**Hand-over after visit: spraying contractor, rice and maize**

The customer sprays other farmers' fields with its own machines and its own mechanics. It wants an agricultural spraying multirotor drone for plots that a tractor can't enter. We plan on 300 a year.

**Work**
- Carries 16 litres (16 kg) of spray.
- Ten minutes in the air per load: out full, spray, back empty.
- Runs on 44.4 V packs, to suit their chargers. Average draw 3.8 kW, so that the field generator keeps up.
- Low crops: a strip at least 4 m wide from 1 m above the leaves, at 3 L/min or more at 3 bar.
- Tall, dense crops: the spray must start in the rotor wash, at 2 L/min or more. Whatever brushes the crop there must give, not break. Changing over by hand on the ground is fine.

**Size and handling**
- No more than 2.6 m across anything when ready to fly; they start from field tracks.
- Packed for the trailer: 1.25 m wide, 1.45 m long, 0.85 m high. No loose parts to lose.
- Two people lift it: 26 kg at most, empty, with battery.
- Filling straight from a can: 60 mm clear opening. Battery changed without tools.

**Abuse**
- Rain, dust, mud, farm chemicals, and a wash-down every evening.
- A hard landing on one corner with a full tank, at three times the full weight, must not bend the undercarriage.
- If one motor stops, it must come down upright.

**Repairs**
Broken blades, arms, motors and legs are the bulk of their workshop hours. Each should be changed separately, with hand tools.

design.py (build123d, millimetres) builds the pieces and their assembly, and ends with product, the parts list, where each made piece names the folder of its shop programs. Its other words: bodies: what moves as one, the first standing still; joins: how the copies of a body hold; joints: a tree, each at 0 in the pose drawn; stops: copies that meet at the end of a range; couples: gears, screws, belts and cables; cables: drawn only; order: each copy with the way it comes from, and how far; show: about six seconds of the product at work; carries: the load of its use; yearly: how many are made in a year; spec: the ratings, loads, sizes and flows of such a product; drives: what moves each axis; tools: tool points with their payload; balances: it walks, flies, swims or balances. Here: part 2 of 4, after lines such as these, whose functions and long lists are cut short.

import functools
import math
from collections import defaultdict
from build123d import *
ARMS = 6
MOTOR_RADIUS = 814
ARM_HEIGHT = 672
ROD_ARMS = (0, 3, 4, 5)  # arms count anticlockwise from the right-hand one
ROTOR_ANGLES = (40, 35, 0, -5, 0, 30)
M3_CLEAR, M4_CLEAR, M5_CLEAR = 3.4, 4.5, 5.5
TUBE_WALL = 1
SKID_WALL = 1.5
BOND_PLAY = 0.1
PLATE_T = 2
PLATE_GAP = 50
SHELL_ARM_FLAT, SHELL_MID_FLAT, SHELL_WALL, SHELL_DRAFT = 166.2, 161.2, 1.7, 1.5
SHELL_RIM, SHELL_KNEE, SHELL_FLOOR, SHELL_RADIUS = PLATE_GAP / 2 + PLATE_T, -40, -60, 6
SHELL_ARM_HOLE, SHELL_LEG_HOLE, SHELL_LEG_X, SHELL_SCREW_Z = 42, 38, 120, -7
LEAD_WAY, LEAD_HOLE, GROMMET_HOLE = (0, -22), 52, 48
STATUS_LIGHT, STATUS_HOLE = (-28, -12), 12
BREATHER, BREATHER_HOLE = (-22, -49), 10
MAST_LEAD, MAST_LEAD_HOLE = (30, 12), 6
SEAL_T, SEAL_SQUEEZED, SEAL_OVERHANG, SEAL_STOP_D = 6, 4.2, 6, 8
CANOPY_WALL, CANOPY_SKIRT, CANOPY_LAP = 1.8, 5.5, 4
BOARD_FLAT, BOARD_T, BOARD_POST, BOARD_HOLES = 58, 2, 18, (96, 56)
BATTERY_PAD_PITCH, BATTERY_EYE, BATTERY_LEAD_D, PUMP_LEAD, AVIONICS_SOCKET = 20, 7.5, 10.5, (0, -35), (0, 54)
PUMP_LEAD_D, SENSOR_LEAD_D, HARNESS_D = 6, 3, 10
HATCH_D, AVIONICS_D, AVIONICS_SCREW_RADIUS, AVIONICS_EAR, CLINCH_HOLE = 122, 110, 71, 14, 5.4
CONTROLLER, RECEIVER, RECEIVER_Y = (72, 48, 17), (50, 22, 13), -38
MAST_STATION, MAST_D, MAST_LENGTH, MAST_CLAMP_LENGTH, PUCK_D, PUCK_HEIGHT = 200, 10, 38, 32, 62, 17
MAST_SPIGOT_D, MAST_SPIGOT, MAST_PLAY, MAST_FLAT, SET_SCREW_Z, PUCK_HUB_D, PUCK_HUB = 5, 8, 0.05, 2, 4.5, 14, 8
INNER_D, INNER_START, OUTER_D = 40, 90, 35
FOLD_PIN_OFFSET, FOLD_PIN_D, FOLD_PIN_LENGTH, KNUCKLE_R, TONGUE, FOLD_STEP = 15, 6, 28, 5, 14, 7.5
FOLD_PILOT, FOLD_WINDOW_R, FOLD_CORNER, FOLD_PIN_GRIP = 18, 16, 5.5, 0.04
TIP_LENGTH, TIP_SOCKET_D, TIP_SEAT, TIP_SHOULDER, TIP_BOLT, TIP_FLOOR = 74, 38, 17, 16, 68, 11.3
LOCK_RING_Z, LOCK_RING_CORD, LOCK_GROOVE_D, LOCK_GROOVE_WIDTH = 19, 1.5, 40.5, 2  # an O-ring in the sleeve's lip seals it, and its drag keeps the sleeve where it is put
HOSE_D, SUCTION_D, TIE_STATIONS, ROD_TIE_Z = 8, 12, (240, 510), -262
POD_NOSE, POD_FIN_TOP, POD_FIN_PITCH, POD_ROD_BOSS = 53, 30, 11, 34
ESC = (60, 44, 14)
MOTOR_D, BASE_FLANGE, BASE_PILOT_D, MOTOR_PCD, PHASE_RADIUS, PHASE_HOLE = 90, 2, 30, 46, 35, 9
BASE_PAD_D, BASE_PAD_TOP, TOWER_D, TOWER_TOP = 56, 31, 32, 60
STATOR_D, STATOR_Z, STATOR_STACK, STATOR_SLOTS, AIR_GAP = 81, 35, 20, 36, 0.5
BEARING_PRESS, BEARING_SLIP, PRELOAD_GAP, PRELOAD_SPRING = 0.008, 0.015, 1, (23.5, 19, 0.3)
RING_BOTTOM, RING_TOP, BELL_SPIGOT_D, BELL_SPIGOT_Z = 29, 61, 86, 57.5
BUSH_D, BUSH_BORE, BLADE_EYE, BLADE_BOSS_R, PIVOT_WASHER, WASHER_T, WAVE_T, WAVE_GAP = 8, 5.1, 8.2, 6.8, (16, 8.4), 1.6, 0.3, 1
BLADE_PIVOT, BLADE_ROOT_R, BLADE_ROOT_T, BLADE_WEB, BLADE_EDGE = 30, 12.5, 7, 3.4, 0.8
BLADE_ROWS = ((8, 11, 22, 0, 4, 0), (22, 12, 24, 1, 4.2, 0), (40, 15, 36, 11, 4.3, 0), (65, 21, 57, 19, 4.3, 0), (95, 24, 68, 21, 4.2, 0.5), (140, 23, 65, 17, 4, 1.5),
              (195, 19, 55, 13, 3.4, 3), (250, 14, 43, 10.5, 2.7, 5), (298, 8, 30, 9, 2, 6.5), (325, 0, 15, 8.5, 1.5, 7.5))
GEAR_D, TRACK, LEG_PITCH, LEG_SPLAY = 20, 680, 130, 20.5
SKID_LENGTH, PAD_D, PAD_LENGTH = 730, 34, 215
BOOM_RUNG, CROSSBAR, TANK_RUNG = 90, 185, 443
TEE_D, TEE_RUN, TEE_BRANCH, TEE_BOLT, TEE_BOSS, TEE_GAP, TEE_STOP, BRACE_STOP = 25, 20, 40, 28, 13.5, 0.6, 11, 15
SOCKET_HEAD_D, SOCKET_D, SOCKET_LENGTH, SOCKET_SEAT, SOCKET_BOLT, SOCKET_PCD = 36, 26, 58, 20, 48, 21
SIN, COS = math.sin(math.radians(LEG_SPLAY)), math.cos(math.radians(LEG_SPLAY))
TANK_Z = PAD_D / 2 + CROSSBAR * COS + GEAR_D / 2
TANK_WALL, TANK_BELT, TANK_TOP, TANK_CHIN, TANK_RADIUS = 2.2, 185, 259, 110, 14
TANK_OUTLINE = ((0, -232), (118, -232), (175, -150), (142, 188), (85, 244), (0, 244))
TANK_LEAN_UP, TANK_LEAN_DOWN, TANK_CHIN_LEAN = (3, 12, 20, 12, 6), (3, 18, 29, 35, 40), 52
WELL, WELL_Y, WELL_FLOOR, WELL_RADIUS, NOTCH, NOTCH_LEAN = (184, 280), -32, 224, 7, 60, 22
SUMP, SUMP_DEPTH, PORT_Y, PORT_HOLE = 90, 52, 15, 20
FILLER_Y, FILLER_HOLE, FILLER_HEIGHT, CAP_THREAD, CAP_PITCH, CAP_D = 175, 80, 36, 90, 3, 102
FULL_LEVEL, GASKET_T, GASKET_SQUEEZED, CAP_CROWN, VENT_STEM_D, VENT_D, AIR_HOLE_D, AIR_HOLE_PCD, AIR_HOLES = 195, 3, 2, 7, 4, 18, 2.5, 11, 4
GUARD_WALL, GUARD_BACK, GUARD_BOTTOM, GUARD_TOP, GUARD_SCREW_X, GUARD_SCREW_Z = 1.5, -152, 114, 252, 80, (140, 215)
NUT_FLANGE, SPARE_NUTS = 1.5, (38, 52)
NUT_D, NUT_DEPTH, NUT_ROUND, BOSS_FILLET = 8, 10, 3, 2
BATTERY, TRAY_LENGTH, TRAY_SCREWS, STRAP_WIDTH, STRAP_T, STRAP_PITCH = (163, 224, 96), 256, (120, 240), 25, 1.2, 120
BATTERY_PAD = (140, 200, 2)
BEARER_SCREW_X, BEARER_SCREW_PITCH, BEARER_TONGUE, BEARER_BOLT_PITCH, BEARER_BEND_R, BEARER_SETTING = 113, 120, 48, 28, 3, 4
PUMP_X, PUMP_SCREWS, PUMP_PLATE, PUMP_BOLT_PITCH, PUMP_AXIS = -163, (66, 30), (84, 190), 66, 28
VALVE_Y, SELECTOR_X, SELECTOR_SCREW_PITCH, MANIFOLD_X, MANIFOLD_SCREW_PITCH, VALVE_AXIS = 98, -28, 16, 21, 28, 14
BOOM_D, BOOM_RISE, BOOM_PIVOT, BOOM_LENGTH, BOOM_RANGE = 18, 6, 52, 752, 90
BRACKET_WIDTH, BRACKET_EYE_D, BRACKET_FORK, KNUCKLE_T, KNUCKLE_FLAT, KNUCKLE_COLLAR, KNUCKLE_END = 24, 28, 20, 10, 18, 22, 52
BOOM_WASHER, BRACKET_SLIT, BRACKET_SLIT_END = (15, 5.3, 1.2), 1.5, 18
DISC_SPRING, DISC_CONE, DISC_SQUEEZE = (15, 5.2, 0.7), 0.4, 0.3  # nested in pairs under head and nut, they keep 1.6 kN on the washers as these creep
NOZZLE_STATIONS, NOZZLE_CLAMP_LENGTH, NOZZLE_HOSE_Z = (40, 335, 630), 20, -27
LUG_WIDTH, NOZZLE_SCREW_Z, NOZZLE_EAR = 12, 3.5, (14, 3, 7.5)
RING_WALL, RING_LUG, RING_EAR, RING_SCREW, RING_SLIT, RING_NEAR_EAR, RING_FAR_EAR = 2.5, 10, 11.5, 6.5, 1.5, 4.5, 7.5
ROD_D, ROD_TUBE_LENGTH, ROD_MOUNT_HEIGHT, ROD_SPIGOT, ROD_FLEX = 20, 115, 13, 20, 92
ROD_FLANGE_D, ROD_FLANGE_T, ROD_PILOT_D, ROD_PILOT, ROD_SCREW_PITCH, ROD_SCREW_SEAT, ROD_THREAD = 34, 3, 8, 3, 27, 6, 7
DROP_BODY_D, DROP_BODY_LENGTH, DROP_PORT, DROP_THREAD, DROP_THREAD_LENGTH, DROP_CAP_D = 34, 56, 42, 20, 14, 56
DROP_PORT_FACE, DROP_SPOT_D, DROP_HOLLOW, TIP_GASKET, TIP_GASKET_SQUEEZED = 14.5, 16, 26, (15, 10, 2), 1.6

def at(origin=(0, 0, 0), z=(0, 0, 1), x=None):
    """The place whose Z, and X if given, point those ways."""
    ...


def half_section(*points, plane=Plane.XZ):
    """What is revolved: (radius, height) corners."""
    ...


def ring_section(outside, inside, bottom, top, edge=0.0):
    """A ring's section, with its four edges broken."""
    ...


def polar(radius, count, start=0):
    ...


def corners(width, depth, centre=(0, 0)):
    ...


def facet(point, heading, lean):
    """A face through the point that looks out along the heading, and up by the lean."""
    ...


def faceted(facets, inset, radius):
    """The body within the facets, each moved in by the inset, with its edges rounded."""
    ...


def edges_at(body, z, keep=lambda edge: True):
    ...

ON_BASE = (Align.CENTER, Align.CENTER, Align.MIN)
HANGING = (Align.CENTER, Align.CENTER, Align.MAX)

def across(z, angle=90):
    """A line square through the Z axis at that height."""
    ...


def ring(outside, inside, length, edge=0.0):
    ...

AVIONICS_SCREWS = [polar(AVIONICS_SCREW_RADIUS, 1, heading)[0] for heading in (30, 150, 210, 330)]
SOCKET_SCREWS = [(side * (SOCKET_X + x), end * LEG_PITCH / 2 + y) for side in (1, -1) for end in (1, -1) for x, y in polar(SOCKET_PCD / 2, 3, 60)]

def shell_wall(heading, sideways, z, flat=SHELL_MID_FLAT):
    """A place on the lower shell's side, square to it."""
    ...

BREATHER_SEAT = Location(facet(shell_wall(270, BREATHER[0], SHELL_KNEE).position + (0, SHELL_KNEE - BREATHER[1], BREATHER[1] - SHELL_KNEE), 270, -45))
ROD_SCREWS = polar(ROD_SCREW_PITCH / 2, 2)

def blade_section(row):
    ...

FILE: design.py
@functools.cache
def make_blade_ccw():
    """Along X from its pivot, leading edge toward +Y."""
    with BuildPart() as blade:
        loft([blade_section(row) for row in BLADE_ROWS])
        with BuildSketch():
            with Locations((6, 0)):
                SlotCenterToCenter(12, 2 * BLADE_ROOT_R)
        extrude(amount=BLADE_ROOT_T / 2, both=True, taper=1)
        for face in (Plane.XY, -Plane.XY):  # the root is cored to a web, inside a rim and round a boss
            with BuildSketch(face.offset(BLADE_ROOT_T / 2)):
                with Locations((6, 0)):
                    SlotCenterToCenter(12, 2 * BLADE_ROOT_R - 4)
                Circle(BLADE_BOSS_R, mode=Mode.SUBTRACT)
            extrude(amount=(BLADE_WEB - BLADE_ROOT_T) / 2, mode=Mode.SUBTRACT)
        Hole(BLADE_EYE / 2)
    return blade.part


def make_blade_cw():
    with BuildPart() as blade:
        add(make_blade_ccw())
        mirror(about=Plane.XZ, mode=Mode.REPLACE)
    return blade.part


# ---------------------------------------------------------------- landing gear
def tee_branch(angle):
    return Plane(origin=(0, 0, 0), x_dir=(math.cos(math.radians(angle)), math.sin(math.radians(angle)), 0), z_dir=(0, 0, 1))


def tee_room(angle):
    """The two tubes' seats and the two bolt holes."""
    branch = tee_branch(angle)
    with BuildPart() as room:
        Cylinder(GEAR_D / 2, 6 * TEE_RUN, rotation=(0, 90, 0))
        with Locations(at(z=branch.x_dir)):
            Cylinder(GEAR_D / 2 - 1.5, TEE_BRANCH, align=ON_BASE)
        with Locations(at(branch.x_dir * 4, z=branch.x_dir)):
            Cylinder(GEAR_D / 2, 2 * TEE_BRANCH, align=ON_BASE)
        with Locations((0, 0, 0), branch.x_dir * TEE_BOLT):
            Cylinder(M4_CLEAR / 2, TEE_BOSS, align=ON_BASE)
    return room.part


def tee_half(angle):
    """The run lies along X; a bolt through each tube draws two halves shut."""
    branch, r, inner = tee_branch(angle), TEE_D / 2, GEAR_D / 2 - 1
    with BuildPart() as half:
        revolve(half_section((-TEE_RUN, 0), (-TEE_RUN, inner), (0.6 - TEE_RUN, r + 0.3), (TEE_RUN - 0.6, r + 0.3), (TEE_RUN, inner), (TEE_RUN, 0), plane=Plane.XY), Axis.X, 180)
        revolve(half_section((0, 0), (0, r), (TEE_BRANCH - 0.6, r), (TEE_BRANCH, inner), (TEE_BRANCH, 0), plane=branch), Axis((0, 0, 0), branch.x_dir), 180)
        with BuildSketch(Plane.XY.offset(TEE_BOSS - 5)):
            with Locations((0, 0), tuple(branch.x_dir * TEE_BOLT)[:2]):
                Circle(5)
        extrude(amount=5, taper=3)
        add(tee_room(angle), mode=Mode.SUBTRACT)
        split(bisect_by=Plane.XY.offset(TEE_GAP / 2), keep=Keep.TOP)
    return half.part


def make_tee_half():
    return tee_half(90)


def make_brace_half_right():
    return tee_half(90 - LEG_SPLAY)


def make_brace_half_left():
    return tee_half(90 + LEG_SPLAY)


SOCKET_FACE = Plane(origin=(0, 0, 0), x_dir=(COS, 0, -SIN), z_dir=(SIN, 0, COS))
SOCKET_THREAD = 9


def leg_socket_blank():
    head, r, bore, top = SOCKET_HEAD_D / 2, SOCKET_D / 2, (GEAR_D + 0.1) / 2, 8
    return half_section((0, top), (0, -SOCKET_SEAT), (bore, -SOCKET_SEAT), (bore, 0.5 - SOCKET_LENGTH), (bore + 0.5, -SOCKET_LENGTH), (r - 0.5, -SOCKET_LENGTH), (r, 0.5 - SOCKET_LENGTH), (r, -22), (head, -17), (head, top))


def make_leg_socket():
    """Z runs up the leg; its slanted face lies under the lower plate."""
    with BuildPart() as socket:
        revolve(leg_socket_blank(), Axis.Z)
        split(bisect_by=SOCKET_FACE, keep=Keep.BOTTOM)
        with Locations(SOCKET_FACE), Locations(*polar(SOCKET_PCD / 2, 3, 60)):
            Hole(2, SOCKET_THREAD)
        with Locations(across(-SOCKET_BOLT)):
            Hole(M4_CLEAR / 2)
    return socket.part


# ---------------------------------------------------------------- tank
def tank_facets(outline=TANK_OUTLINE):
    faces = []
    for side in (1, -1):
        for k, (a, b) in enumerate(zip(outline, outline[1:])):
            heading = math.degrees(math.atan2(a[0] - b[0], side * (b[1] - a[1])))
            if side > 0 or a[1] != b[1]:
                faces += [facet((side * a[0], a[1], TANK_BELT), heading, lean) for lean in (TANK_LEAN_UP[k], -TANK_LEAN_DOWN[k])]
    return [*faces, tank_chin(), facet((0, 0, TANK_TOP), 0, 90), facet((0, 0, 0), 0, -90)]


def tank_front(x, z):
    """A place on the tank's front, square to it."""
    lean = TANK_LEAN_UP[0] if z > TANK_BELT else -TANK_LEAN_DOWN[0]
    return Location(facet((x, TANK_OUTLINE[0][1] + (z - TANK_BELT) * math.tan(math.radians(lean)), z), -90, lean))


def tank_chin(x=0, z=TANK_CHIN):
    """The same on the slope under it."""
    return facet((x, tank_front(0, TANK_CHIN).position.Y + (TANK_CHIN - z) * math.tan(math.radians(TANK_CHIN_LEAN)), z), -90, -TANK_CHIN_LEAN)


def notch_outline(grow):
    """The way for the battery's leads between the two lobes, seen from the front."""
    half, flare = NOTCH / 2 + grow, math.tan(math.radians(NOTCH_LEAN)) * 60
    with BuildSketch(Plane.XZ) as outline:
        Polygon((-half, WELL_FLOOR + 3 - grow), (half, WELL_FLOOR + 3 - grow), (half + flare, WELL_FLOOR + 63), (-half - flare, WELL_FLOOR + 63), align=None)
        fillet(outline.vertices().group_by(Axis.Y)[0], WELL_RADIUS + grow)
    return outline.sketch


@functools.cache
def tank_body(inset):
    """The tank's outside, or with the wall as inset its inside."""
    with BuildPart() as well:
        with BuildSketch(Plane.XY.offset(WELL_FLOOR - inset)):
            with Locations((0, WELL_Y)):
                RectangleRounded(WELL[0] + 2 * inset, WELL[1] + 2 * inset, 18 + inset)
        extrude(amount=60, taper=-3)
        fillet(well.edges().group_by(Axis.Z)[0], WELL_RADIUS + inset)
    with BuildPart() as body:
        add(faceted(tank_facets(), inset, TANK_RADIUS))
        with BuildSketch(Plane.XY.offset(inset)):
            RectangleRounded(SUMP - 2 * inset, SUMP - 2 * inset, 20 - inset)
        extrude(amount=-SUMP_DEPTH, taper=3)
        fillet(body.edges().group_by(Axis.Z)[0], WELL_RADIUS - inset)
        fillet(body.faces().filter_by(Plane.XY).sort_by(Axis.Z)[1].inner_wires()[0].edges(), 2 + inset)
        add(well.part, mode=Mode.SUBTRACT)
        fillet(edges_at(body, TANK_TOP - inset, lambda e: abs(e.center().X) < WELL[0] / 2 + 10 and abs(e.center().Y - WELL_Y) < WELL[1] / 2 + 10), WELL_RADIUS - inset)
        extrude(notch_outline(inset), amount=300, dir=(0, -1, 0), mode=Mode.SUBTRACT)
    return body.part


GUARD_NUTS = [tank_front(s * GUARD_SCREW_X, z) for s in (1, -1) for z in GUARD_SCREW_Z]
TRAY_NUTS = [Pos(*spot, WELL_FLOOR) for spot in corners(*TRAY_SCREWS, (0, WELL_Y))]
BEARER_NUTS = [Pos(*spot, TANK_TOP) for spot in corners(2 * BEARER_SCREW_X, BEARER_SCREW_PITCH)]
TANK_NUTS = [*GUARD_NUTS, *TRAY_NUTS, *BEARER_NUTS, *(Location(tank_chin(s * SPARE_NUTS[0], SPARE_NUTS[1])) for s in (1, -1))]
TANK_PORTS = [at((0, s * PORT_Y, -SUMP_DEPTH), z=(0, 0, -1), x=(1, 0, 0)) for s in (-1, 1)]


def insert_boss(inset):
    """An insert's room, or with the wall as inset the boss that closes round it."""
    r, foot = NUT_D / 2 + inset, -NUT_DEPTH - inset
    with BuildPart() as boss:
        with BuildSketch(Plane.XZ) as section:
            Polygon((0, foot), (r, foot), (r, -inset), (r + 3, -inset), (r + 3, 1), (0, 1), align=None)
            fillet(section.vertices().group_by(Axis.Y)[0].sort_by(Axis.X)[-1], NUT_ROUND + inset)
            if inset:
                fillet(section.vertices().sort_by_distance((r, -inset))[0], BOSS_FILLET)
        revolve(axis=Axis.Z)
    return boss.part


def tank_skin(inset):
    with BuildPart() as skin:
        add(tank_body(inset))
        with Locations(*TANK_NUTS):
            add(insert_boss(inset), mode=Mode.SUBTRACT)
    return skin.part


def make_tank():
    """Sixteen litres reach to just above its widest part; the rest is air."""
    with BuildPart() as tank:
        add(tank_skin(0))
        add(tank_skin(TANK_WALL), mode=Mode.SUBTRACT)
        with Locations(*TANK_PORTS):
            Hole(PORT_HOLE / 2, 6)
        with Locations((0, FILLER_Y, TANK_TOP)):
            Hole(FILLER_HOLE / 2, 6)
    return tank.part


def guard_body(inset):
    """It follows the tank's three front faces; its sides have draft."""
    corner = tuple(a + 1.04 * (b - a) for a, b in zip(*TANK_OUTLINE[1:3]))
    with BuildPart() as body:
        add(faceted(tank_facets((*TANK_OUTLINE[:2], corner, (corner[0] + 15, 100), (0, 100))), 0, TANK_RADIUS))
        offset(amount=NUT_FLANGE + GUARD_WALL - inset)
    return body.part


def make_tank_guard():
    with BuildPart() as guard:
        add(guard_body(0))
        add(guard_body(GUARD_WALL), mode=Mode.SUBTRACT)
        with Locations((0, GUARD_BACK, GUARD_BOTTOM)):
            Box(400, 200, GUARD_TOP - GUARD_BOTTOM, align=(Align.CENTER, Align.MAX, Align.MIN), mode=Mode.INTERSECT)
        extrude(notch_outline(3), amount=300, dir=(0, -1, 0), mode=Mode.SUBTRACT)
        with Locations(*GUARD_NUTS):
            Hole(M5_CLEAR / 2, 6)
    return guard.part


NECK_DIP = TANK_TOP - FULL_LEVEL


def make_filler_neck():
    """Spin-welded into the tank's top; M90 x 3. It dips to the 16 litre level: the air trapped above that stops the filling."""
    spigot, thread, top = FILLER_HOLE / 2 - 0.1, CAP_THREAD / 2, FILLER_HEIGHT
    with BuildPart() as neck:
        revolve(half_section((36, -NECK_DIP), (spigot - 1, -NECK_DIP), (spigot - 1, -4), (spigot, -3), (spigot, 0), (thread + 2, 0), (thread + 2, 4), (thread - 3, 4), (thread - 3, top - 16), (thread, top - 16),
                             (thread, top - 2), (thread - 2, top), (38, top), (38, top - 2), (36, top - 2)), Axis.Z)
    return neck.part


CAP_SEAT = FILLER_HEIGHT + GASKET_SQUEEZED
CAP_RIM, CAP_RELIEF = FILLER_HEIGHT - 15, 6
AIR_HOLE_SPOTS = polar(AIR_HOLE_PCD / 2, AIR_HOLES, 45)


def make_filler_cap():
    """Air comes in through four holes and lifts the umbrella valve under them; liquid presses it shut."""
    r, thread, stem, top = CAP_D / 2, CAP_THREAD / 2, VENT_STEM_D / 2, CAP_SEAT + CAP_CROWN
    with BuildPart() as cap:
        revolve(half_section((thread + 1, CAP_RIM), (r - 1, CAP_RIM), (r, CAP_RIM + 1), (r, CAP_SEAT + 1), (r - 3, CAP_SEAT + 4), (14, CAP_SEAT + 4), (11, top), (stem, top), (stem, CAP_SEAT),
                             (thread + 0.5, CAP_SEAT), (thread + 0.5, CAP_SEAT - CAP_RELIEF), (thread, CAP_SEAT - CAP_RELIEF), (thread, CAP_RIM + 1)), Axis.Z)
        with Locations(*AIR_HOLE_SPOTS):
            Hole(AIR_HOLE_D / 2)
    return cap.part


def make_cap_gasket():
    """Closed-cell EPDM foam: a hand's 2 N m squeezes it by a third."""
    return ring(CAP_THREAD + 1.08, 77, GASKET_T)


PORT_FLANGE = 8


def make_tank_port():
    """Spin-welded into the sump; M12 x 1.5."""
    spigot = PORT_HOLE / 2 - 0.1
    with BuildPart() as port:
        revolve(half_section((6, -TANK_WALL), (spigot - 0.5, -TANK_WALL), (spigot, 0.5 - TANK_WALL), (spigot, 0), (13, 0), (13, PORT_FLANGE - 1), (12, PORT_FLANGE), (6, PORT_FLANGE)), Axis.Z)
    return port.part


def make_battery_tray():
    with BuildPart() as tray:
        with BuildSketch():
            RectangleRounded(BATTERY[0], TRAY_LENGTH, 10)
            with Locations(*corners(*TRAY_SCREWS)):
                Circle(M5_CLEAR / 2, mode=Mode.SUBTRACT)
            for side in (1, -1):
                with Locations((side * 38, 0)), GridLocations(0, 24, 1, 8):
                    SlotOverall(62, 11, rotation=side * 30, mode=Mode.SUBTRACT)
        extrude(amount=PLATE_T)
    return tray.part


def make_battery_pad():
    with BuildPart() as pad:
        with BuildSketch():
            RectangleRounded(*BATTERY_PAD[:2], 10)
        extrude(amount=BATTERY_PAD[2])
    return pad.part


# The bearer's origin lies on its underside where the bend starts; its tongue lies against the inner side of the rung.
BEARER_Z = TANK_Z + TANK_TOP + NUT_FLANGE
RUNG_UNDER_BEND = BEARER_Z - BEARER_BEND_R - PAD_D / 2 - TANK_RUNG * COS
RUNG_BESIDE_BEND = (BEARER_BEND_R + PLATE_T + GEAR_D / 2 + RUNG_UNDER_BEND * SIN) / COS
BEARER_X = TRACK / 2 - TANK_RUNG * SIN - RUNG_BESIDE_BEND
BEARER_BOLT = RUNG_BESIDE_BEND * SIN + RUNG_UNDER_BEND * COS


def bearer_shelf():
    with BuildSketch() as shelf:
        with Locations((BEARER_SCREW_X - BEARER_X, 0)):
            SlotCenterToCenter(BEARER_SCREW_PITCH, 24, rotation=90)
        Rectangle(BEARER_X - BEARER_SCREW_X, BEARER_TONGUE, align=(Align.MAX, Align.CENTER))
        fillet(shelf.vertices().filter_by(lambda v: v.X < -1 and abs(abs(v.Y) - BEARER_TONGUE / 2) < 0.1), 15)
        with Locations((BEARER_SCREW_X - BEARER_X, 0)), GridLocations(0, BEARER_SCREW_PITCH, 1, 2):
            SlotCenterToCenter(BEARER_SETTING, M4_CLEAR, mode=Mode.SUBTRACT)
    return shelf.sketch


def bearer_tongue():
    with BuildSketch() as tongue:
        Rectangle(BEARER_BOLT + 10, BEARER_TONGUE, align=(Align.MIN, Align.CENTER))
        fillet(tongue.vertices().group_by(Axis.X)[-1], 6)
        with Locations((BEARER_BOLT, 0)), GridLocations(0, BEARER_BOLT_PITCH, 1, 2):
            SlotCenterToCenter(BEARER_SETTING, M4_CLEAR, mode=Mode.SUBTRACT)
    return tongue.sketch


def make_tank_bearer():
    """It is screwed on the tank on the bench, to a gauge, and bolted to the rung through slots that let the tank sit on the crossbars."""
    slope = Plane((BEARER_BEND_R * COS, 0, BEARER_BEND_R * (SIN - 1)), x_dir=(SIN, 0, -COS), z_dir=(COS, 0, SIN))
    with BuildPart() as bearer:
        extrude(bearer_shelf(), amount=PLATE_T)
        with BuildSketch(Plane.YZ):
            Rectangle(BEARER_TONGUE, PLATE_T, align=(Align.CENTER, Align.MIN))
        revolve(axis=Axis((0, 0, -BEARER_BEND_R), (0, 1, 0)), revolution_arc=90 - LEG_SPLAY)
        extrude(slope * bearer_tongue(), amount=PLATE_T)
    return bearer.part


VALVE_SCREWS = [(x + s * pitch / 2, VALVE_Y) for x, pitch in ((SELECTOR_X, SELECTOR_SCREW_PITCH), (MANIFOLD_X, MANIFOLD_SCREW_PITCH)) for s in (1, -1)]


def make_pump_plate():
    with BuildPart() as plate:
        with BuildSketch():
            with Locations((0, PUMP_PLATE[1] / 2 - LEG_PITCH / 2 - 13)):
                RectangleRounded(*PUMP_PLATE, 8)
            with Locations(*corners(*PUMP_SCREWS), *VALVE_SCREWS):
                Circle(M4_CLEAR / 2, mode=Mode.SUBTRACT)
            with Locations(*corners(PUMP_BOLT_PITCH, LEG_PITCH)):
                Circle(CLINCH_HOLE / 2, mode=Mode.SUBTRACT)
            with Locations((0, LEG_PITCH / 2 - 10)):
                RectangleRounded(40, 44, 8, mode=Mode.SUBTRACT)
        extrude(amount=PLATE_T)
    return plate.part


# ---------------------------------------------------------------- booms and drop rods
FORK_FLOOR, FORK_END, FORK_GAP = BOOM_PIVOT - BOOM_D / 2, BOOM_PIVOT + 9, KNUCKLE_T + 2 * BOOM_WASHER[2]


def bracket_outline():
    with BuildSketch() as outline:
        Circle(BRACKET_EYE_D / 2)
        Rectangle(FORK_END, BRACKET_FORK, align=(Align.MIN, Align.CENTER))
        fillet(outline.vertices().filter_by(lambda v: 1 < v.X < BRACKET_EYE_D and abs(v.Y) > 1), 10)
        Rectangle(2 * FORK_END, BRACKET_EYE_D - 2, mode=Mode.INTERSECT)  # flats for the cross bolt
    return outline.sketch


def make_boom_bracket():
    """The rung runs along Z and the boom along X; the floor of the fork stops the boom at both ends, and its slit lets the pivot bolt draw the cheeks on the washers."""
    with BuildPart() as bracket:
        extrude(bracket_outline(), amount=BRACKET_WIDTH / 2, both=True)
        Hole((GEAR_D + 0.1) / 2)
        with Locations((FORK_FLOOR, 0, 0)):
            Box(FORK_END, FORK_GAP, 2 * BRACKET_WIDTH, align=(Align.MIN, Align.CENTER, Align.CENTER), mode=Mode.SUBTRACT)
        with Locations((BRACKET_SLIT_END, 0, 0)):
            Box(FORK_END, BRACKET_SLIT, 2 * BRACKET_WIDTH, align=(Align.MIN, Align.CENTER, Align.CENTER), mode=Mode.SUBTRACT)
        with Locations(across(0)):
            Hole(M4_CLEAR / 2)
        with Locations(Pos(BOOM_PIVOT, 0, 0) * across(0)):
            Hole(2.55)
    return bracket.part


KNUCKLE_ROUND = 10


def boom_knuckle_blank():
    r, spigot = BOOM_D / 2, (BOOM_D - BOND_PLAY) / 2 - TUBE_WALL
    return half_section((0, -r), (r, -r), (r, KNUCKLE_COLLAR), (spigot, KNUCKLE_COLLAR), (spigot, KNUCKLE_END - 0.8), (spigot - 0.8, KNUCKLE_END), (0, KNUCKLE_END))


def make_boom_knuckle():
    """Z runs along the boom and the pivot along Y; one corner of the tail is rounded, the other is the stop."""
    r = BOOM_D / 2
    with BuildPart() as knuckle:
        revolve(boom_knuckle_blank(), Axis.Z)
        with Locations(*((0, s * (KNUCKLE_T / 2 + r), KNUCKLE_FLAT) for s in (1, -1))):
            Box(2 * BOOM_D, BOOM_D, 40, align=HANGING, mode=Mode.SUBTRACT)
        with BuildSketch(Plane.XZ) as side:
            with Locations((r, -r)):
                Rectangle(2 * BOOM_D, 2 * KNUCKLE_END, align=(Align.MAX, Align.MIN))
            fillet(side.vertices().group_by(Axis.X)[-1].sort_by(Axis.Y)[0], KNUCKLE_ROUND)
        extrude(amount=BOOM_D, both=True, mode=Mode.INTERSECT)
        with Locations(across(0)):
            Hole(2.55)
    return knuckle.part


ROD_SPIGOT_R = (ROD_D - BOND_PLAY) / 2 - TUBE_WALL


def rod_mount_blank():
    foot, pilot, flange = -ROD_MOUNT_HEIGHT - ROD_SPIGOT, (ROD_PILOT_D - 0.1) / 2, ROD_FLANGE_D / 2
    return half_section((0, ROD_PILOT), (pilot - 0.5, ROD_PILOT), (pilot, ROD_PILOT - 0.5), (pilot, 0), (flange, 0), (flange, -ROD_FLANGE_T), (ROD_D / 2, -ROD_MOUNT_HEIGHT), (ROD_SPIGOT_R, -ROD_MOUNT_HEIGHT),
                        (ROD_SPIGOT_R, foot + 0.8), (ROD_SPIGOT_R - 0.8, foot), (7, foot), (7, -8), (0, -8))


def make_rod_mount():
    """A pilot and two screws hold it under the pod; the rod is bonded on its spigot in a jig, with the nozzle's port in line with the screws."""
    with BuildPart() as mount:
        revolve(rod_mount_blank(), Axis.Z)
        with BuildSketch(Plane.XY.offset(-ROD_FLANGE_T)):
            with PolarLocations(ROD_SCREW_PITCH / 2 + ROD_SCREW_SEAT / 2, 2):
                SlotCenterToCenter(ROD_SCREW_SEAT, ROD_SCREW_SEAT)
        extrude(amount=-ROD_MOUNT_HEIGHT, mode=Mode.SUBTRACT)
        with Locations(*ROD_SCREWS):
            Hole(M3_CLEAR / 2)
    return mount.part


DROP_END = -DROP_BODY_LENGTH - DROP_THREAD_LENGTH


def make_drop_nozzle_body():
    """The hose enters at the side (M10 x 1, spot-faced for the elbow's O-ring); the check valve lies in the bore, and the cap screws on M20 x 1.5."""
    r, thread = DROP_BODY_D / 2, DROP_THREAD / 2
    with BuildPart() as body:
        revolve(half_section((0, -DROP_HOLLOW), (7, -DROP_HOLLOW), (7, ROD_SPIGOT), (ROD_SPIGOT_R - 0.8, ROD_SPIGOT), (ROD_SPIGOT_R, ROD_SPIGOT - 0.8), (ROD_SPIGOT_R, 0), (ROD_D / 2 + 1, 0), (r, -16),
                             (r, 2 - DROP_BODY_LENGTH), (r - 2, -DROP_BODY_LENGTH), (thread - 1.2, -DROP_BODY_LENGTH), (thread - 1.2, -DROP_BODY_LENGTH - 3), (thread, -DROP_BODY_LENGTH - 3), (thread, DROP_END + 1),
                             (thread - 1, DROP_END), (5, DROP_END), (5, 8 - DROP_PORT), (0, 8 - DROP_PORT)), Axis.Z)
        with Locations(at((r, 0, -DROP_PORT), z=(1, 0, 0))):
            CounterBoreHole(5, DROP_SPOT_D / 2, r - DROP_PORT_FACE, r)
    return body.part


TIP_SEAT_Z = DROP_END - TIP_GASKET_SQUEEZED - 4


def make_drop_nozzle_cap():
    thread, r, top = DROP_THREAD / 2, DROP_CAP_D / 2, -DROP_BODY_LENGTH - 2
    with BuildPart() as cap:
        revolve(half_section((thread + 0.5, top), (14, top), (14, top - 8), (r, top - 10), (r, top - 15), (14, top - 16), (11, TIP_SEAT_Z - 4), (5.2, TIP_SEAT_Z - 4), (5.2, TIP_SEAT_Z),
                             (thread + 0.2, TIP_SEAT_Z), (thread + 0.2, TIP_SEAT_Z + 4.15), (thread, TIP_SEAT_Z + 4.15), (thread, top - 0.5)), Axis.Z)
    return cap.part


# ---------------------------------------------------------------- bought parts
def hex_socket(top, flats, depth):
    with BuildPart() as key:
        with BuildSketch(Plane.XY.offset(top)):
            RegularPolygon(flats / 2, 6, major_radius=False)
        extrude(amount=-depth)
    return key.part


@functools.cache
def make_cap_screw(d=4, length=10):
    head, key = {3: (5.5, 2.5), 4: (7, 3), 5: (8.5, 4)}[d]
    with BuildPart() as screw:
        revolve(half_section((0, -length), (d / 2 - 0.45, -length), (d / 2, 0.45 - length), (d / 2, 0), (head / 2, 0), (head / 2, d - 0.35), (head / 2 - 0.35, d), (0, d)), Axis.Z)
        add(hex_socket(d, key, 0.55 * d), mode=Mode.SUBTRACT)
    return screw.part


@functools.cache
def make_button_screw(length=10):
    with BuildPart() as screw:
        revolve(half_section((0, -length), (1.55, -length), (2, 0.45 - length), (2, 0), (3.8, 0), (3.8, 0.35), (3.3, 1.1), (1.7, 2.2), (0, 2.2)), Axis.Z)
        add(hex_socket(2.2, 2.5, 1.3), mode=Mode.SUBTRACT)
    return screw.part


@functools.cache
def make_lock_nut(d=4):
    flats, metal, height = {4: (7, 3.2, 5), 5: (8, 4.7, 6.2)}[d]
    with BuildPart() as nut:
        with BuildSketch():
            RegularPolygon(flats / 2, 6, major_radius=False)
        extrude(amount=metal)
        Cylinder(flats / 2 - 0.3, height, align=ON_BASE)
        Hole(d / 2)
    return nut.part


def turned(*points):
    with BuildPart() as part:
        revolve(half_section(*points), Axis.Z)
    return part.part


def make_clinch_nut():
    return turned((2, -0.9), (2.7, -0.9), (2.7, 0), (3.95, 0), (3.95, 2), (2, 2))


def make_tank_insert():
    """Set hot into its blind boss, 1 mm short of the floor; without its two opposed knurls, 0.4 over the hole"""
    with BuildPart() as insert:
        add(insert_boss(0))
        split(bisect_by=Plane.XY, keep=Keep.BOTTOM)
        split(bisect_by=Plane.XY.offset(1 - NUT_DEPTH))
        Cylinder(5.5, NUT_FLANGE, align=ON_BASE)
        Hole(2)
    return insert.part


def make_set_screw(length=5):
    with BuildPart() as screw:
        revolve(half_section((0, -length), (1.15, -length), (1.5, 0.35 - length), (1.5, 0), (0, 0)), Axis.Z)
        add(hex_socket(0, 1.5, 2), mode=Mode.SUBTRACT)
    return screw.part


def make_dowel(d, length):
    return turned((0, 0), (d / 2 - 0.4, 0), (d / 2, 0.4), (d / 2, length - 0.4), (d / 2 - 0.4, length), (0, length))


def make_fold_pin():
    r = (FOLD_PIN_D + FOLD_PIN_GRIP) / 2
    return turned((1.8, 0), (r - 0.4, 0), (r, 1), (r, FOLD_PIN_LENGTH - 1), (r - 0.4, FOLD_PIN_LENGTH), (1.8, FOLD_PIN_LENGTH))


def make_preload_spring():
    """Three waves, which reach 0.2 into the bearing that they press on."""
    outside, inside, thickness = PRELOAD_SPRING
    rise = PRELOAD_GAP + 0.2 - thickness
    with BuildPart() as wave:
        for angle in range(0, 121, 15):
            with BuildSketch(Plane.XZ.rotated((0, 0, angle))):
                with Locations(((outside + inside) / 4, rise * math.sin(math.radians(1.5 * angle)) ** 2)):
                    Rectangle((outside - inside) / 2, thickness, align=(Align.CENTER, Align.MIN))
        loft(ruled=True)
    with BuildPart() as spring:
        with PolarLocations(0, 3):
            add(wave.part)
    return spring.part


def make_wave_washer():
    """One bow, whose crown reaches 0.2 into the nylon washer that it presses on."""
    outside, inside = PIVOT_WASHER
    rise = WAVE_GAP + 0.2 - WAVE_T
    bow = (outside ** 2 / 4 + rise ** 2) / (2 * rise)
    with BuildPart() as washer:
        with BuildSketch(Plane.XZ):
            with Locations((0, rise - bow)):
                Circle(bow + WAVE_T)
                Circle(bow, mode=Mode.SUBTRACT)
        extrude(amount=outside, both=True)
        revolve(ring_section(outside, inside, -WAVE_GAP, 2 * WAVE_GAP), Axis.Z, mode=Mode.INTERSECT)
    return washer.part


def make_disc_spring():
    outside, inside, thickness = DISC_SPRING
    return turned((outside / 2, 0), (outside / 2, thickness), (inside / 2, DISC_CONE + thickness), (inside / 2, DISC_CONE))


def make_lock_ring():
    with BuildPart() as cord:
        Torus((TIP_SOCKET_D + LOCK_RING_CORD) / 2, LOCK_RING_CORD / 2)
    return cord.part


def make_board_post():
    with BuildPart() as post:
        with BuildSketch():
            RegularPolygon(2.75, 6, major_radius=False)
        extrude(amount=BOARD_POST)
        Hole(1.5)
    return post.part


def make_tube_plug(d=GEAR_D, wall=SKID_WALL):
    rib = d / 2 - wall + 0.2
    return turned((0, -10), (rib - 1, -10), (rib, -8), (rib, 0), (d / 2, 0), (d / 2, 2), (d / 2 - 1.5, 3.5), (0, 3.5))


def make_grommet(hole, bore, wall, lip):
    r = hole / 2 + 0.04
    return turned((bore / 2, -lip), (r + lip, -lip), (r + lip, 0), (r, 0), (r, wall), (r + lip / 2, wall), (r, wall + lip), (bore / 2, wall + lip))


PUMP_WAY, SENSOR_WAY, PULSE_WAY = (-14, -11), (-6, 11), (-2, 16)
GROMMET_LEADS = (((BATTERY_PAD_PITCH / 2, 0), BATTERY_LEAD_D), ((-BATTERY_PAD_PITCH / 2, 0), BATTERY_LEAD_D), (PUMP_WAY, PUMP_LEAD_D), (SENSOR_WAY, SENSOR_LEAD_D), (PULSE_WAY, SENSOR_LEAD_D))


def make_lead_grommet():
    """It grips each lead, so that a pull doesn't reach the board. It is split and goes round them after their plugs have passed the hole; the split is left off"""
    with BuildPart() as grommet:
        add(make_grommet(GROMMET_HOLE, 0, SHELL_WALL, 2))
        for spot, diameter in GROMMET_LEADS:
            with Locations(spot):
                Hole(diameter / 2)
    return grommet.part


def make_stator():
    r, bore, low, high = STATOR_D / 2, TOWER_D / 2 + 0.03, STATOR_Z, STATOR_Z + STATOR_STACK
    with BuildPart() as stator:
        revolve(half_section((bore, low), (19, low), (19, low + 8), (27, low + 8), (27, low), (29.5, low), (30.5, low - 2.5), (38, low - 2.5), (39, low), (r, low), (r, high), (39, high), (38, high + 2.5), (30.5, high + 2.5),
                             (29.5, high), (27, high), (27, high - 8), (19, high - 8), (19, high), (bore, high)), Axis.Z)
        with BuildSketch(Plane.XY.offset(low - 3)):
            with PolarLocations(r - 5, STATOR_SLOTS, 180 / STATOR_SLOTS):
                Rectangle(12, 1.2)
        extrude(amount=STATOR_STACK + 6, mode=Mode.SUBTRACT)
    return stator.part


def make_magnet_ring():
    r, back, face = MOTOR_D / 2, BELL_SPIGOT_D / 2 + 0.03, STATOR_D / 2 + AIR_GAP
    return turned((back, RING_BOTTOM), (r, RING_BOTTOM), (r, RING_TOP), (back, RING_TOP), (back, STATOR_Z + STATOR_STACK), (face, STATOR_Z + STATOR_STACK), (face, STATOR_Z), (back, STATOR_Z))


def box_unit(size, corner=3.0, edge=1.0):
    with BuildPart() as unit:
        with BuildSketch():
            RectangleRounded(*size[:2], corner)
        extrude(amount=size[2])
        chamfer(unit.edges().group_by(Axis.Z)[-1], edge)
    return unit.part


ARM_FUSE, FUSE_SPOTS = (12, 8, 5), [(x, y) for x in (-16, 0, 16) for y in (0, 12)]
PHASE_PLUG, PHASE_PLUG_X = (9, 20, 12), 15


def make_motor_controller():
    """The motor's plug goes into its top, far enough from the leads' hole that the pod top can be lifted off before the plug is pulled."""
    with BuildPart() as controller:
        add(box_unit(ESC))
        with BuildSketch(Plane.XY.offset(ESC[2])):
            with Locations((PHASE_PLUG_X, 0)):
                RectangleRounded(PHASE_PLUG[0] - 0.04, PHASE_PLUG[1] - 0.04, 2)
        extrude(amount=-PHASE_PLUG[2] / 2, mode=Mode.SUBTRACT)
    return controller.part


def make_phase_plug():
    with BuildPart() as plug:
        with BuildSketch():
            RectangleRounded(*PHASE_PLUG[:2], 2)
        extrude(amount=PHASE_PLUG[2] / 2, both=True)
    return plug.part


PLUG, PLUG_CORNER, PLUG_Y, TRAY_UNDER, CASE_SEAM = (44, 20, 30), 6, -94, PLATE_T + BATTERY_PAD[2], 1


def make_battery():
    with BuildPart() as battery:
        with BuildSketch(Plane.XZ):
            RectangleRounded(BATTERY[0], BATTERY[2], 5, align=(Align.CENTER, Align.MIN))
        extrude(amount=BATTERY[1] / 2, both=True)
        chamfer(battery.faces().filter_by(Axis.Y).edges(), 2)
        with BuildSketch(Plane.XY.offset(BATTERY[2] / 2)):  # where the case's halves meet
            Rectangle(BATTERY[0] + 2, BATTERY[1] + 2)
            RectangleRounded(BATTERY[0] - 2 * CASE_SEAM, BATTERY[1] - 2 * CASE_SEAM, 4, mode=Mode.SUBTRACT)
        extrude(amount=CASE_SEAM, mode=Mode.SUBTRACT)
        with BuildSketch(Plane.XY.offset(BATTERY[2])):
            with Locations((0, PLUG_Y)):
                RectangleRounded(PLUG[0] - 0.04, PLUG[1] - 0.04, PLUG_CORNER)
        extrude(amount=-PLUG[2] / 2, mode=Mode.SUBTRACT)
    return battery.part


def make_battery_plug():
    with BuildPart() as plug:
        with BuildSketch():
            RectangleRounded(*PLUG[:2], PLUG_CORNER)
        extrude(amount=PLUG[2] / 2, both=True)
        with GridLocations(BATTERY_PAD_PITCH, 0, 2, 1):
            Hole(BATTERY_LEAD_D / 2 + 0.2)
    return plug.part


def make_battery_strap():
    """A closed loop; its buckle and its overlap are left off"""
    with BuildPart() as strap:
        for grow, mode in ((STRAP_T, Mode.ADD), (0, Mode.SUBTRACT)):
            with BuildSketch(Plane.XZ) as loop:
                with Locations((0, (BATTERY[2] - TRAY_UNDER) / 2)):
                    Rectangle(BATTERY[0] + 2 * grow, BATTERY[2] + TRAY_UNDER + 2 * grow)
                fillet(loop.vertices().group_by(Axis.Y)[-1], 5 + grow)
            extrude(amount=STRAP_WIDTH / 2, both=True, mode=mode)
    return strap.part


def make_satellite_receiver():
    r, bore, hub, top = PUCK_D / 2, MAST_SPIGOT_D / 2, PUCK_HUB_D / 2, PUCK_HUB + PUCK_HEIGHT
    with BuildPart() as puck:
        revolve(half_section((bore, 0), (hub, 0), (hub, PUCK_HUB), (12, PUCK_HUB), (r - 2, PUCK_HUB + 5), (r, PUCK_HUB + 8), (r - 1, PUCK_HUB + 12), (r - 8, top - 1), (0, top), (0, MAST_SPIGOT + 1), (bore, MAST_SPIGOT + 1)), Axis.Z)
        with Locations(at((hub, 0, SET_SCREW_Z), z=(1, 0, 0))):
            Hole(1.5, hub)
    return puck.part


PUMP_SOCKET, PUMP_SOCKET_D, PUMP_PLUG_LENGTH = PUMP_AXIS + 25, 12, 22

def make_pump_body():
    with BuildPart() as pump:
        Box(PUMP_SCREWS[0] + 10, PUMP_SCREWS[1] + 12, 3, align=ON_BASE)
        Box(30, PUMP_SCREWS[1] + 12, 10, align=ON_BASE)
        with BuildSketch(Plane.XZ.offset(20)):
            with Locations((0, PUMP_AXIS)):
                RectangleRounded(52, 52, 9)
        extrude(amount=42)
        with Locations(at((0, -20, PUMP_AXIS), z=(0, 1, 0))):
            Cylinder(24, 56, align=ON_BASE)
        with Locations(*(at((s * 13, -62, PUMP_AXIS + 10), z=(0, -1, 0)) for s in (1, -1))):
            Cylinder(7, 12, align=ON_BASE)
        with Locations((0, 0, PUMP_AXIS)):
            Cylinder(8, PUMP_SOCKET - PUMP_AXIS, align=ON_BASE)
        with Locations((0, 0, PUMP_SOCKET)):
            Cylinder(PUMP_SOCKET_D / 2, 8, align=ON_BASE)
        with Locations(at((0, 36, PUMP_AXIS), z=(0, 1, 0))):
            Hole(3.05, 30)
        with Locations(*corners(*PUMP_SCREWS)):
            Hole(M4_CLEAR / 2, 4)
    return pump.part


def make_pump_plug():
    bore = PUMP_SOCKET_D / 2 - 0.02
    return turned((bore, 0), (8, 0), (8, PUMP_PLUG_LENGTH - 6), (7, PUMP_PLUG_LENGTH), (0, PUMP_PLUG_LENGTH), (0, 8.5), (bore, 8.5))


def make_pump_rotor():
    return turned((0, -28), (3, -28), (3, 0.5), (21, 0.5), (21, 22), (18, 25), (0, 25))


METER, METER_OUTLET, STRAINER_D, STRAINER_LENGTH = (76, 44, 46), (13, -32, -34), 24, 52


def make_flow_meter():
    with BuildPart() as meter:
        with BuildSketch():
            RectangleRounded(*METER[:2], 3)
        extrude(amount=-METER[2])
        with Locations(at((METER[0] / 2 + 10, 0, -30), z=(1, 0, 0)), at(METER_OUTLET, z=(0, -1, 0))):
            Cylinder(8, 10, align=HANGING)
            Hole(SUCTION_D / 2, 10)
        with Locations(*corners(*PUMP_SCREWS)):
            Hole(2, 10)
    return meter.part


def make_line_strainer():
    """Its stem plugs into the flow meter. With the stop cock shut its bowl unscrews, and the 20 cm2 screen comes out; the screen is left off"""
    r, stem, end = STRAINER_D / 2, SUCTION_D / 2 + 0.02, STRAINER_LENGTH
    return turned((4, -9), (stem, -9), (stem, 0), (8, 0), (r, 3), (r, 12), (r - 1, 12), (r - 1, end - 11), (8, end - 8), (8, end), (4, end), (4, end - 10), (r - 3, end - 13), (r - 3, 5), (4, 2))


MANIFOLD, OUTLET_PITCH, OUTLET_TOP, STEM, WAY_D = (58, 20, 20), 14, 28, 7, 6
OUTLETS = [((k - 1.5) * OUTLET_PITCH, 0) for k in range(len(ROD_ARMS))]
SELECTOR, SELECTOR_PORT, PLUG_FOOT, TEE_OFFSET, TEE_END = (26, 24, 22), 20, 10, 10, 15


def make_manifold():
    """Its stem plugs into the selector."""
    with BuildPart() as manifold:
        add(box_unit(MANIFOLD))
        with Locations(*OUTLETS):
            Cylinder(6.5, OUTLET_TOP, align=ON_BASE)
        with Locations(at((-MANIFOLD[0] / 2, 0, VALVE_AXIS), z=(-1, 0, 0))):
            Cylinder(HOSE_D / 2 + 0.02, STEM, align=ON_BASE)
        with Locations(at((-MANIFOLD[0] / 2 - STEM, 0, VALVE_AXIS), z=(-1, 0, 0))):
            Hole(WAY_D / 2, MANIFOLD[0] + STEM - 4)
        with Locations(*((x, y, OUTLET_TOP) for x, y in OUTLETS)):
            Hole(WAY_D / 2 - 0.5, OUTLET_TOP - VALVE_AXIS)
        with GridLocations(MANIFOLD_SCREW_PITCH, 0, 2, 1):
            Hole(2, 9)
    return manifold.part


def make_selector():
    """The pump feeds it from -Y; the booms are toward -X, the drop rods toward +X."""
    with BuildPart() as valve:
        add(box_unit(SELECTOR))
        with Locations(*(across(VALVE_AXIS, heading) * Pos(0, 0, SELECTOR_PORT) for heading in (0, 180, 270))):
            Cylinder(6.5, SELECTOR_PORT, align=HANGING)
            CounterBoreHole(WAY_D / 2, HOSE_D / 2, STEM + 1, SELECTOR_PORT)
        with Locations((0, 0, SELECTOR[2])):
            Hole(7.03, SELECTOR[2] - PLUG_FOOT)
        with GridLocations(SELECTOR_SCREW_PITCH, 0, 2, 1):
            Hole(2, 9)
    return valve.part


def valve_plug(r, foot, top):
    """A cock's plug, with its lever along X."""
    with BuildPart() as plug:
        with Locations((0, 0, foot)):
            Cylinder(r, top - foot, align=ON_BASE)
        with BuildSketch(Plane.XY.offset(top)):
            Circle(r + 1)
            with Locations((9, 0)):
                SlotCenterToCenter(18, 6)
        extrude(amount=5)
    return plug.part


def make_selector_lever():
    """An L-shaped way joins the pump to the booms, or after a quarter turn to the rods."""
    with BuildPart() as lever:
        add(valve_plug(7, PLUG_FOOT, SELECTOR[2]), rotation=(0, 0, 180))
        with Locations(across(VALVE_AXIS, 180), across(VALVE_AXIS, 270)):
            Cylinder(WAY_D / 2, 10, align=ON_BASE, mode=Mode.SUBTRACT)
        with Locations((0, 0, VALVE_AXIS)):
            Sphere(WAY_D / 2 + 0.2, mode=Mode.SUBTRACT)
    return lever.part


def make_hose_tee():
    """Its stem, along X, plugs into the selector."""
    with BuildPart() as tee:
        Cylinder(6.5, 2 * TEE_END)
        with Locations(across(0, 0)):
            Cylinder(5.5, TEE_OFFSET, align=ON_BASE)
            Cylinder(HOSE_D / 2 + 0.02, TEE_OFFSET + STEM, align=ON_BASE)
            Cylinder(WAY_D / 2 - 0.2, TEE_OFFSET + STEM, align=ON_BASE, mode=Mode.SUBTRACT)
        Hole(WAY_D / 2)
    return tee.part


def make_elbow(thread=10, hose=HOSE_D):
    """Screwed in along -Z; the hose leaves along X."""
    r, bore = hose / 2 + 2.5, thread / 2 - 2
    with BuildPart() as elbow:
        revolve(half_section((0, -7), (thread / 2, -7), (thread / 2, 0), (r + 0.5, 0), (r + 0.5, 5), (r - 0.5, 5), (r - 0.5, 3 * r + 1), (0, 3 * r + 1)), Axis.Z)
        with Locations(at((0, 0, 2 * r + 1), z=(1, 0, 0))):
            Cylinder(r - 1, 2.5 * r, align=ON_BASE)
            Cylinder(bore - 0.2, 2.5 * r, align=ON_BASE, mode=Mode.SUBTRACT)
        with Locations((0, 0, 2 * r + 1 + bore)):
            Cylinder(bore, 40, align=HANGING, mode=Mode.SUBTRACT)
    return elbow.part


COCK_R, COCK_FOOT, COCK_AXIS, COCK_TOP = 6, 11, 18, 26.5


def make_outlet_elbow():
    """An angle stop cock: it shuts the tank off, and drains it with the hose pulled."""
    with BuildPart() as elbow:
        add(make_elbow(12, SUCTION_D))
        with Locations((0, 0, COCK_TOP)):
            Hole(COCK_R + 0.03, COCK_TOP - COCK_FOOT)
    return elbow.part


def make_outlet_lever():
    with BuildPart() as lever:
        add(valve_plug(COCK_R, COCK_FOOT, COCK_TOP))
        with Locations((0, 0, COCK_AXIS + 4)):
            Hole(4, COCK_AXIS)
        with Locations(across(COCK_AXIS, 0)):
            Cylinder(3.8, 2 * COCK_R, align=ON_BASE, mode=Mode.SUBTRACT)
    return lever.part


def make_level_switch():
    """Its prism stands 30 over the outlet, and falls dry with 0.2 litres left."""
    return turned((0, -43), (4.5, -38), (4.5, -7), (6, -7), (6, 0), (8, 0), (8, 5), (4, 8), (0, 8))


def make_fill_strainer():
    return turned((0, -70), (29, -70), (35, 0), (37.8, 0), (37.8, 1.5), (34, 1.5), (28, -69), (0, -69))


def make_vent_valve():
    """Z = 0 on its seat inside the cap; the bead on its stem holds it from outside."""
    r, stem = VENT_D / 2, VENT_STEM_D / 2 + 0.02
    return turned((0, -2.6), (4, -2.4), (r, -0.4), (r, 0), (r - 1, 0), (4, -1.2), (stem, -1.2), (stem, CAP_CROWN), (stem + 0.6, CAP_CROWN), (1.5, CAP_CROWN + 3), (0, CAP_CROWN + 3))


def make_breather():
    """Its membrane lets the barometer breathe, and keeps water out."""
    r = BREATHER_HOLE / 2
    return turned((0, -5), (r - 0.5, -5), (r + 0.4, -SHELL_WALL - 0.2), (r + 0.02, -SHELL_WALL - 0.2), (r + 0.02, 0), (8, 0), (8, 3), (7, 4), (0, 4))


def make_status_light():
    r = STATUS_HOLE / 2
    return turned((0, -12), (r - 1, -12), (r + 0.6, -SHELL_WALL - 0.2), (r + 0.04, -SHELL_WALL - 0.2), (r + 0.04, 0), (8, 0), (8, 1.5), (5, 3), (0, 3.5))


def make_boom_nozzle(stubs=(0, 180)):
    """Z = 0 under the clamp; hose stubs along X, the anti-drip valve toward +X. The last one on a boom has one stub, and is blind."""
    hose = NOZZLE_HOSE_Z + BOOM_D / 2 + RING_LUG
    with BuildPart() as nozzle:
        revolve(half_section((0, 0), (8, 0), (8, -44), (10, -44), (10, -56), (5, -58), (4, -66), (0, -66)), Axis.Z)
        with Locations((0, LUG_WIDTH / 2, -6)):
            Box(*NOZZLE_EAR[:2], NOZZLE_EAR[2] + 6, align=(Align.CENTER, Align.MIN, Align.MIN))
        with Locations(across(NOZZLE_SCREW_Z)):
            Hole(M3_CLEAR / 2)
        with Locations(at((0, 0, -31), z=(1, 0, 0))):
            Cylinder(7, 14, align=ON_BASE)
        with Locations(at((12, 0, -31), z=(1, 0, 0))):
            Cylinder(13, 15, align=ON_BASE)
        for heading in stubs:
            with Locations(across(hose, heading)):
                Cylinder(5.5, 32, align=ON_BASE)
        with Locations(*(across(hose, heading) for heading in stubs)):
            Cylinder(3, 32, align=ON_BASE, mode=Mode.SUBTRACT)
        with Locations((0, 0, hose)):
            Cylinder(2, 62 + hose, align=HANGING, mode=Mode.SUBTRACT)
            Cylinder(0.5, 70, align=HANGING, mode=Mode.SUBTRACT)
        add(fan_slit(-66), mode=Mode.SUBTRACT)
    return nozzle.part


def fan_slit(end):
    """The V across a tip's end, which spreads the fan along X."""
    with BuildPart() as slit:
        with BuildSketch(Plane.YZ):
            Polygon((-1, end - 0.5), (1, end - 0.5), (0, end + 1.5), align=None)
        extrude(amount=6, both=True)
    return slit.part


def make_drop_tip():
    """A spanner on its flats sets the fan as the cap is tightened."""
    with BuildPart() as tip:
        add(turned((0.5, -24), (3.5, -24), (5, -14), (5, -4), (7.5, -4), (7.5, 0), (4.8, 0), (4.8, 20), (2.5, 20), (2.5, -18), (0.5, -22)))
        with Locations((0, 0, -9)), GridLocations(0, 12, 1, 2):
            Box(12, 4, 16, align=HANGING, mode=Mode.SUBTRACT)
        add(fan_slit(-24), mode=Mode.SUBTRACT)
    return tip.part


def tie_eye(d):
    return -d / 2 - 10


def make_hose_tie(d=INNER_D):
    with BuildPart() as tie:
        with BuildSketch():
            Circle(d / 2 + 1.2)
            Rectangle(4, -tie_eye(d), align=(Align.CENTER, Align.MAX))
            with Locations((0, tie_eye(d))):
                Circle(HOSE_D / 2 + 1.6)
                Circle(HOSE_D / 2 + 0.4, mode=Mode.SUBTRACT)
            Circle(d / 2, mode=Mode.SUBTRACT)
        extrude(amount=3.5, both=True)
    return tie.part


# ---------------------------------------------------------------- where each copy sits
PLACES, UNITS = defaultdict(list), defaultdict(lambda: defaultdict(list))


def place(unit, name, *spots):
    """Enters copies of a piece under the unit that they belong to."""
    for spot in spots:
        PLACES[name].append(spot)
        UNITS[unit][name].append(f"{name}-{len(PLACES[name])}")


def bolt_through(unit, name, line, half_grip, nut="Lock nut M4"):
    """A bolt down the Z axis of the line, and its nut."""
    place(unit, name, line * Pos(0, 0, half_grip))
    place(unit, nut, line * Pos(0, 0, -half_grip) * FLIP * Rot(0, 0, 90))


FLIP = Rot(180, 0, 0)
ALONG = at(z=(1, 0, 0), x=(0, 1, 0))  # a piece's Z along the arm, its Y up
CENTRE = Pos(0, 0, ARM_HEIGHT)
ARM = [CENTRE * Rot(0, 0, 360 * k / ARMS) for k in range(ARMS)]
POD = [arm * Pos(MOTOR_RADIUS, 0, 0) for arm in ARM]
ROTOR_TURN = [ROTOR_ANGLES[k] - 360 * k / ARMS for k in range(ARMS)]
SEALING_WASHER = (9, 4.2, 1.5)
DECK = PLATE_GAP / 2 + PLATE_T
SHELF = DECK + PLATE_T
BRIM = DECK + SEAL_SQUEEZED + CANOPY_WALL
BOARD_Z = BOARD_POST - PLATE_GAP / 2
ROD_FOOT = -POD_ROD_BOSS - ROD_MOUNT_HEIGHT - 2 * ROD_TUBE_LENGTH - ROD_FLEX

place("body", "Lower plate", CENTRE * Pos(0, 0, -DECK))
place("body", "Upper plate", CENTRE * Pos(0, 0, PLATE_GAP / 2))
place("body", "Lower shell", CENTRE)
place("body", "Canopy seal", CENTRE * Pos(0, 0, DECK))
place("body", "Canopy", CENTRE * Pos(0, 0, BRIM))
place("body", "Lead grommet", CENTRE * Pos(*LEAD_WAY, SHELL_FLOOR))
place("body", "Mast grommet", CENTRE * shell_wall(150, *MAST_LEAD) * FLIP)
place("body", "Status light", CENTRE * shell_wall(270, *STATUS_LIGHT))
place("body", "Distribution board", CENTRE * Pos(0, 0, BOARD_Z))
place("body", "Arm fuse", *(CENTRE * Pos(*spot, BOARD_Z + BOARD_T) for spot in FUSE_SPOTS))
place("body", "Breather", CENTRE * BREATHER_SEAT)
place("body", "Leg boot", *(CENTRE * Pos(x, y, SHELL_FLOOR) * Rot(0, 0, 0 if x > 0 else 180) for x, y in corners(2 * SHELL_LEG_X, LEG_PITCH)))
place("body", "Avionics plate", CENTRE * Pos(0, 0, DECK))
place("body", "Flight controller", CENTRE * Pos(0, 0, SHELF))
place("body", "Radio receiver", CENTRE * Pos(0, RECEIVER_Y, SHELF))
for spot in AVIONICS_SCREWS:
    place("hatch", "Clinch nut", CENTRE * Pos(*spot, PLATE_GAP / 2) * FLIP)
    place("hatch", "Avionics screw, thread lock", CENTRE * Pos(*spot, SHELF))
place("body", "Socket screw, thread lock", *(CENTRE * Pos(*spot, -PLATE_GAP / 2) for spot in SOCKET_SCREWS))
for spot in corners(*BOARD_HOLES):
    place("body", "Board post", CENTRE * Pos(*spot, -PLATE_GAP / 2))
    place("body", "Post screw, thread lock", CENTRE * Pos(*spot, -DECK) * FLIP)
    place("body", "Board screw, thread lock", CENTRE * Pos(*spot, BOARD_Z + BOARD_T))
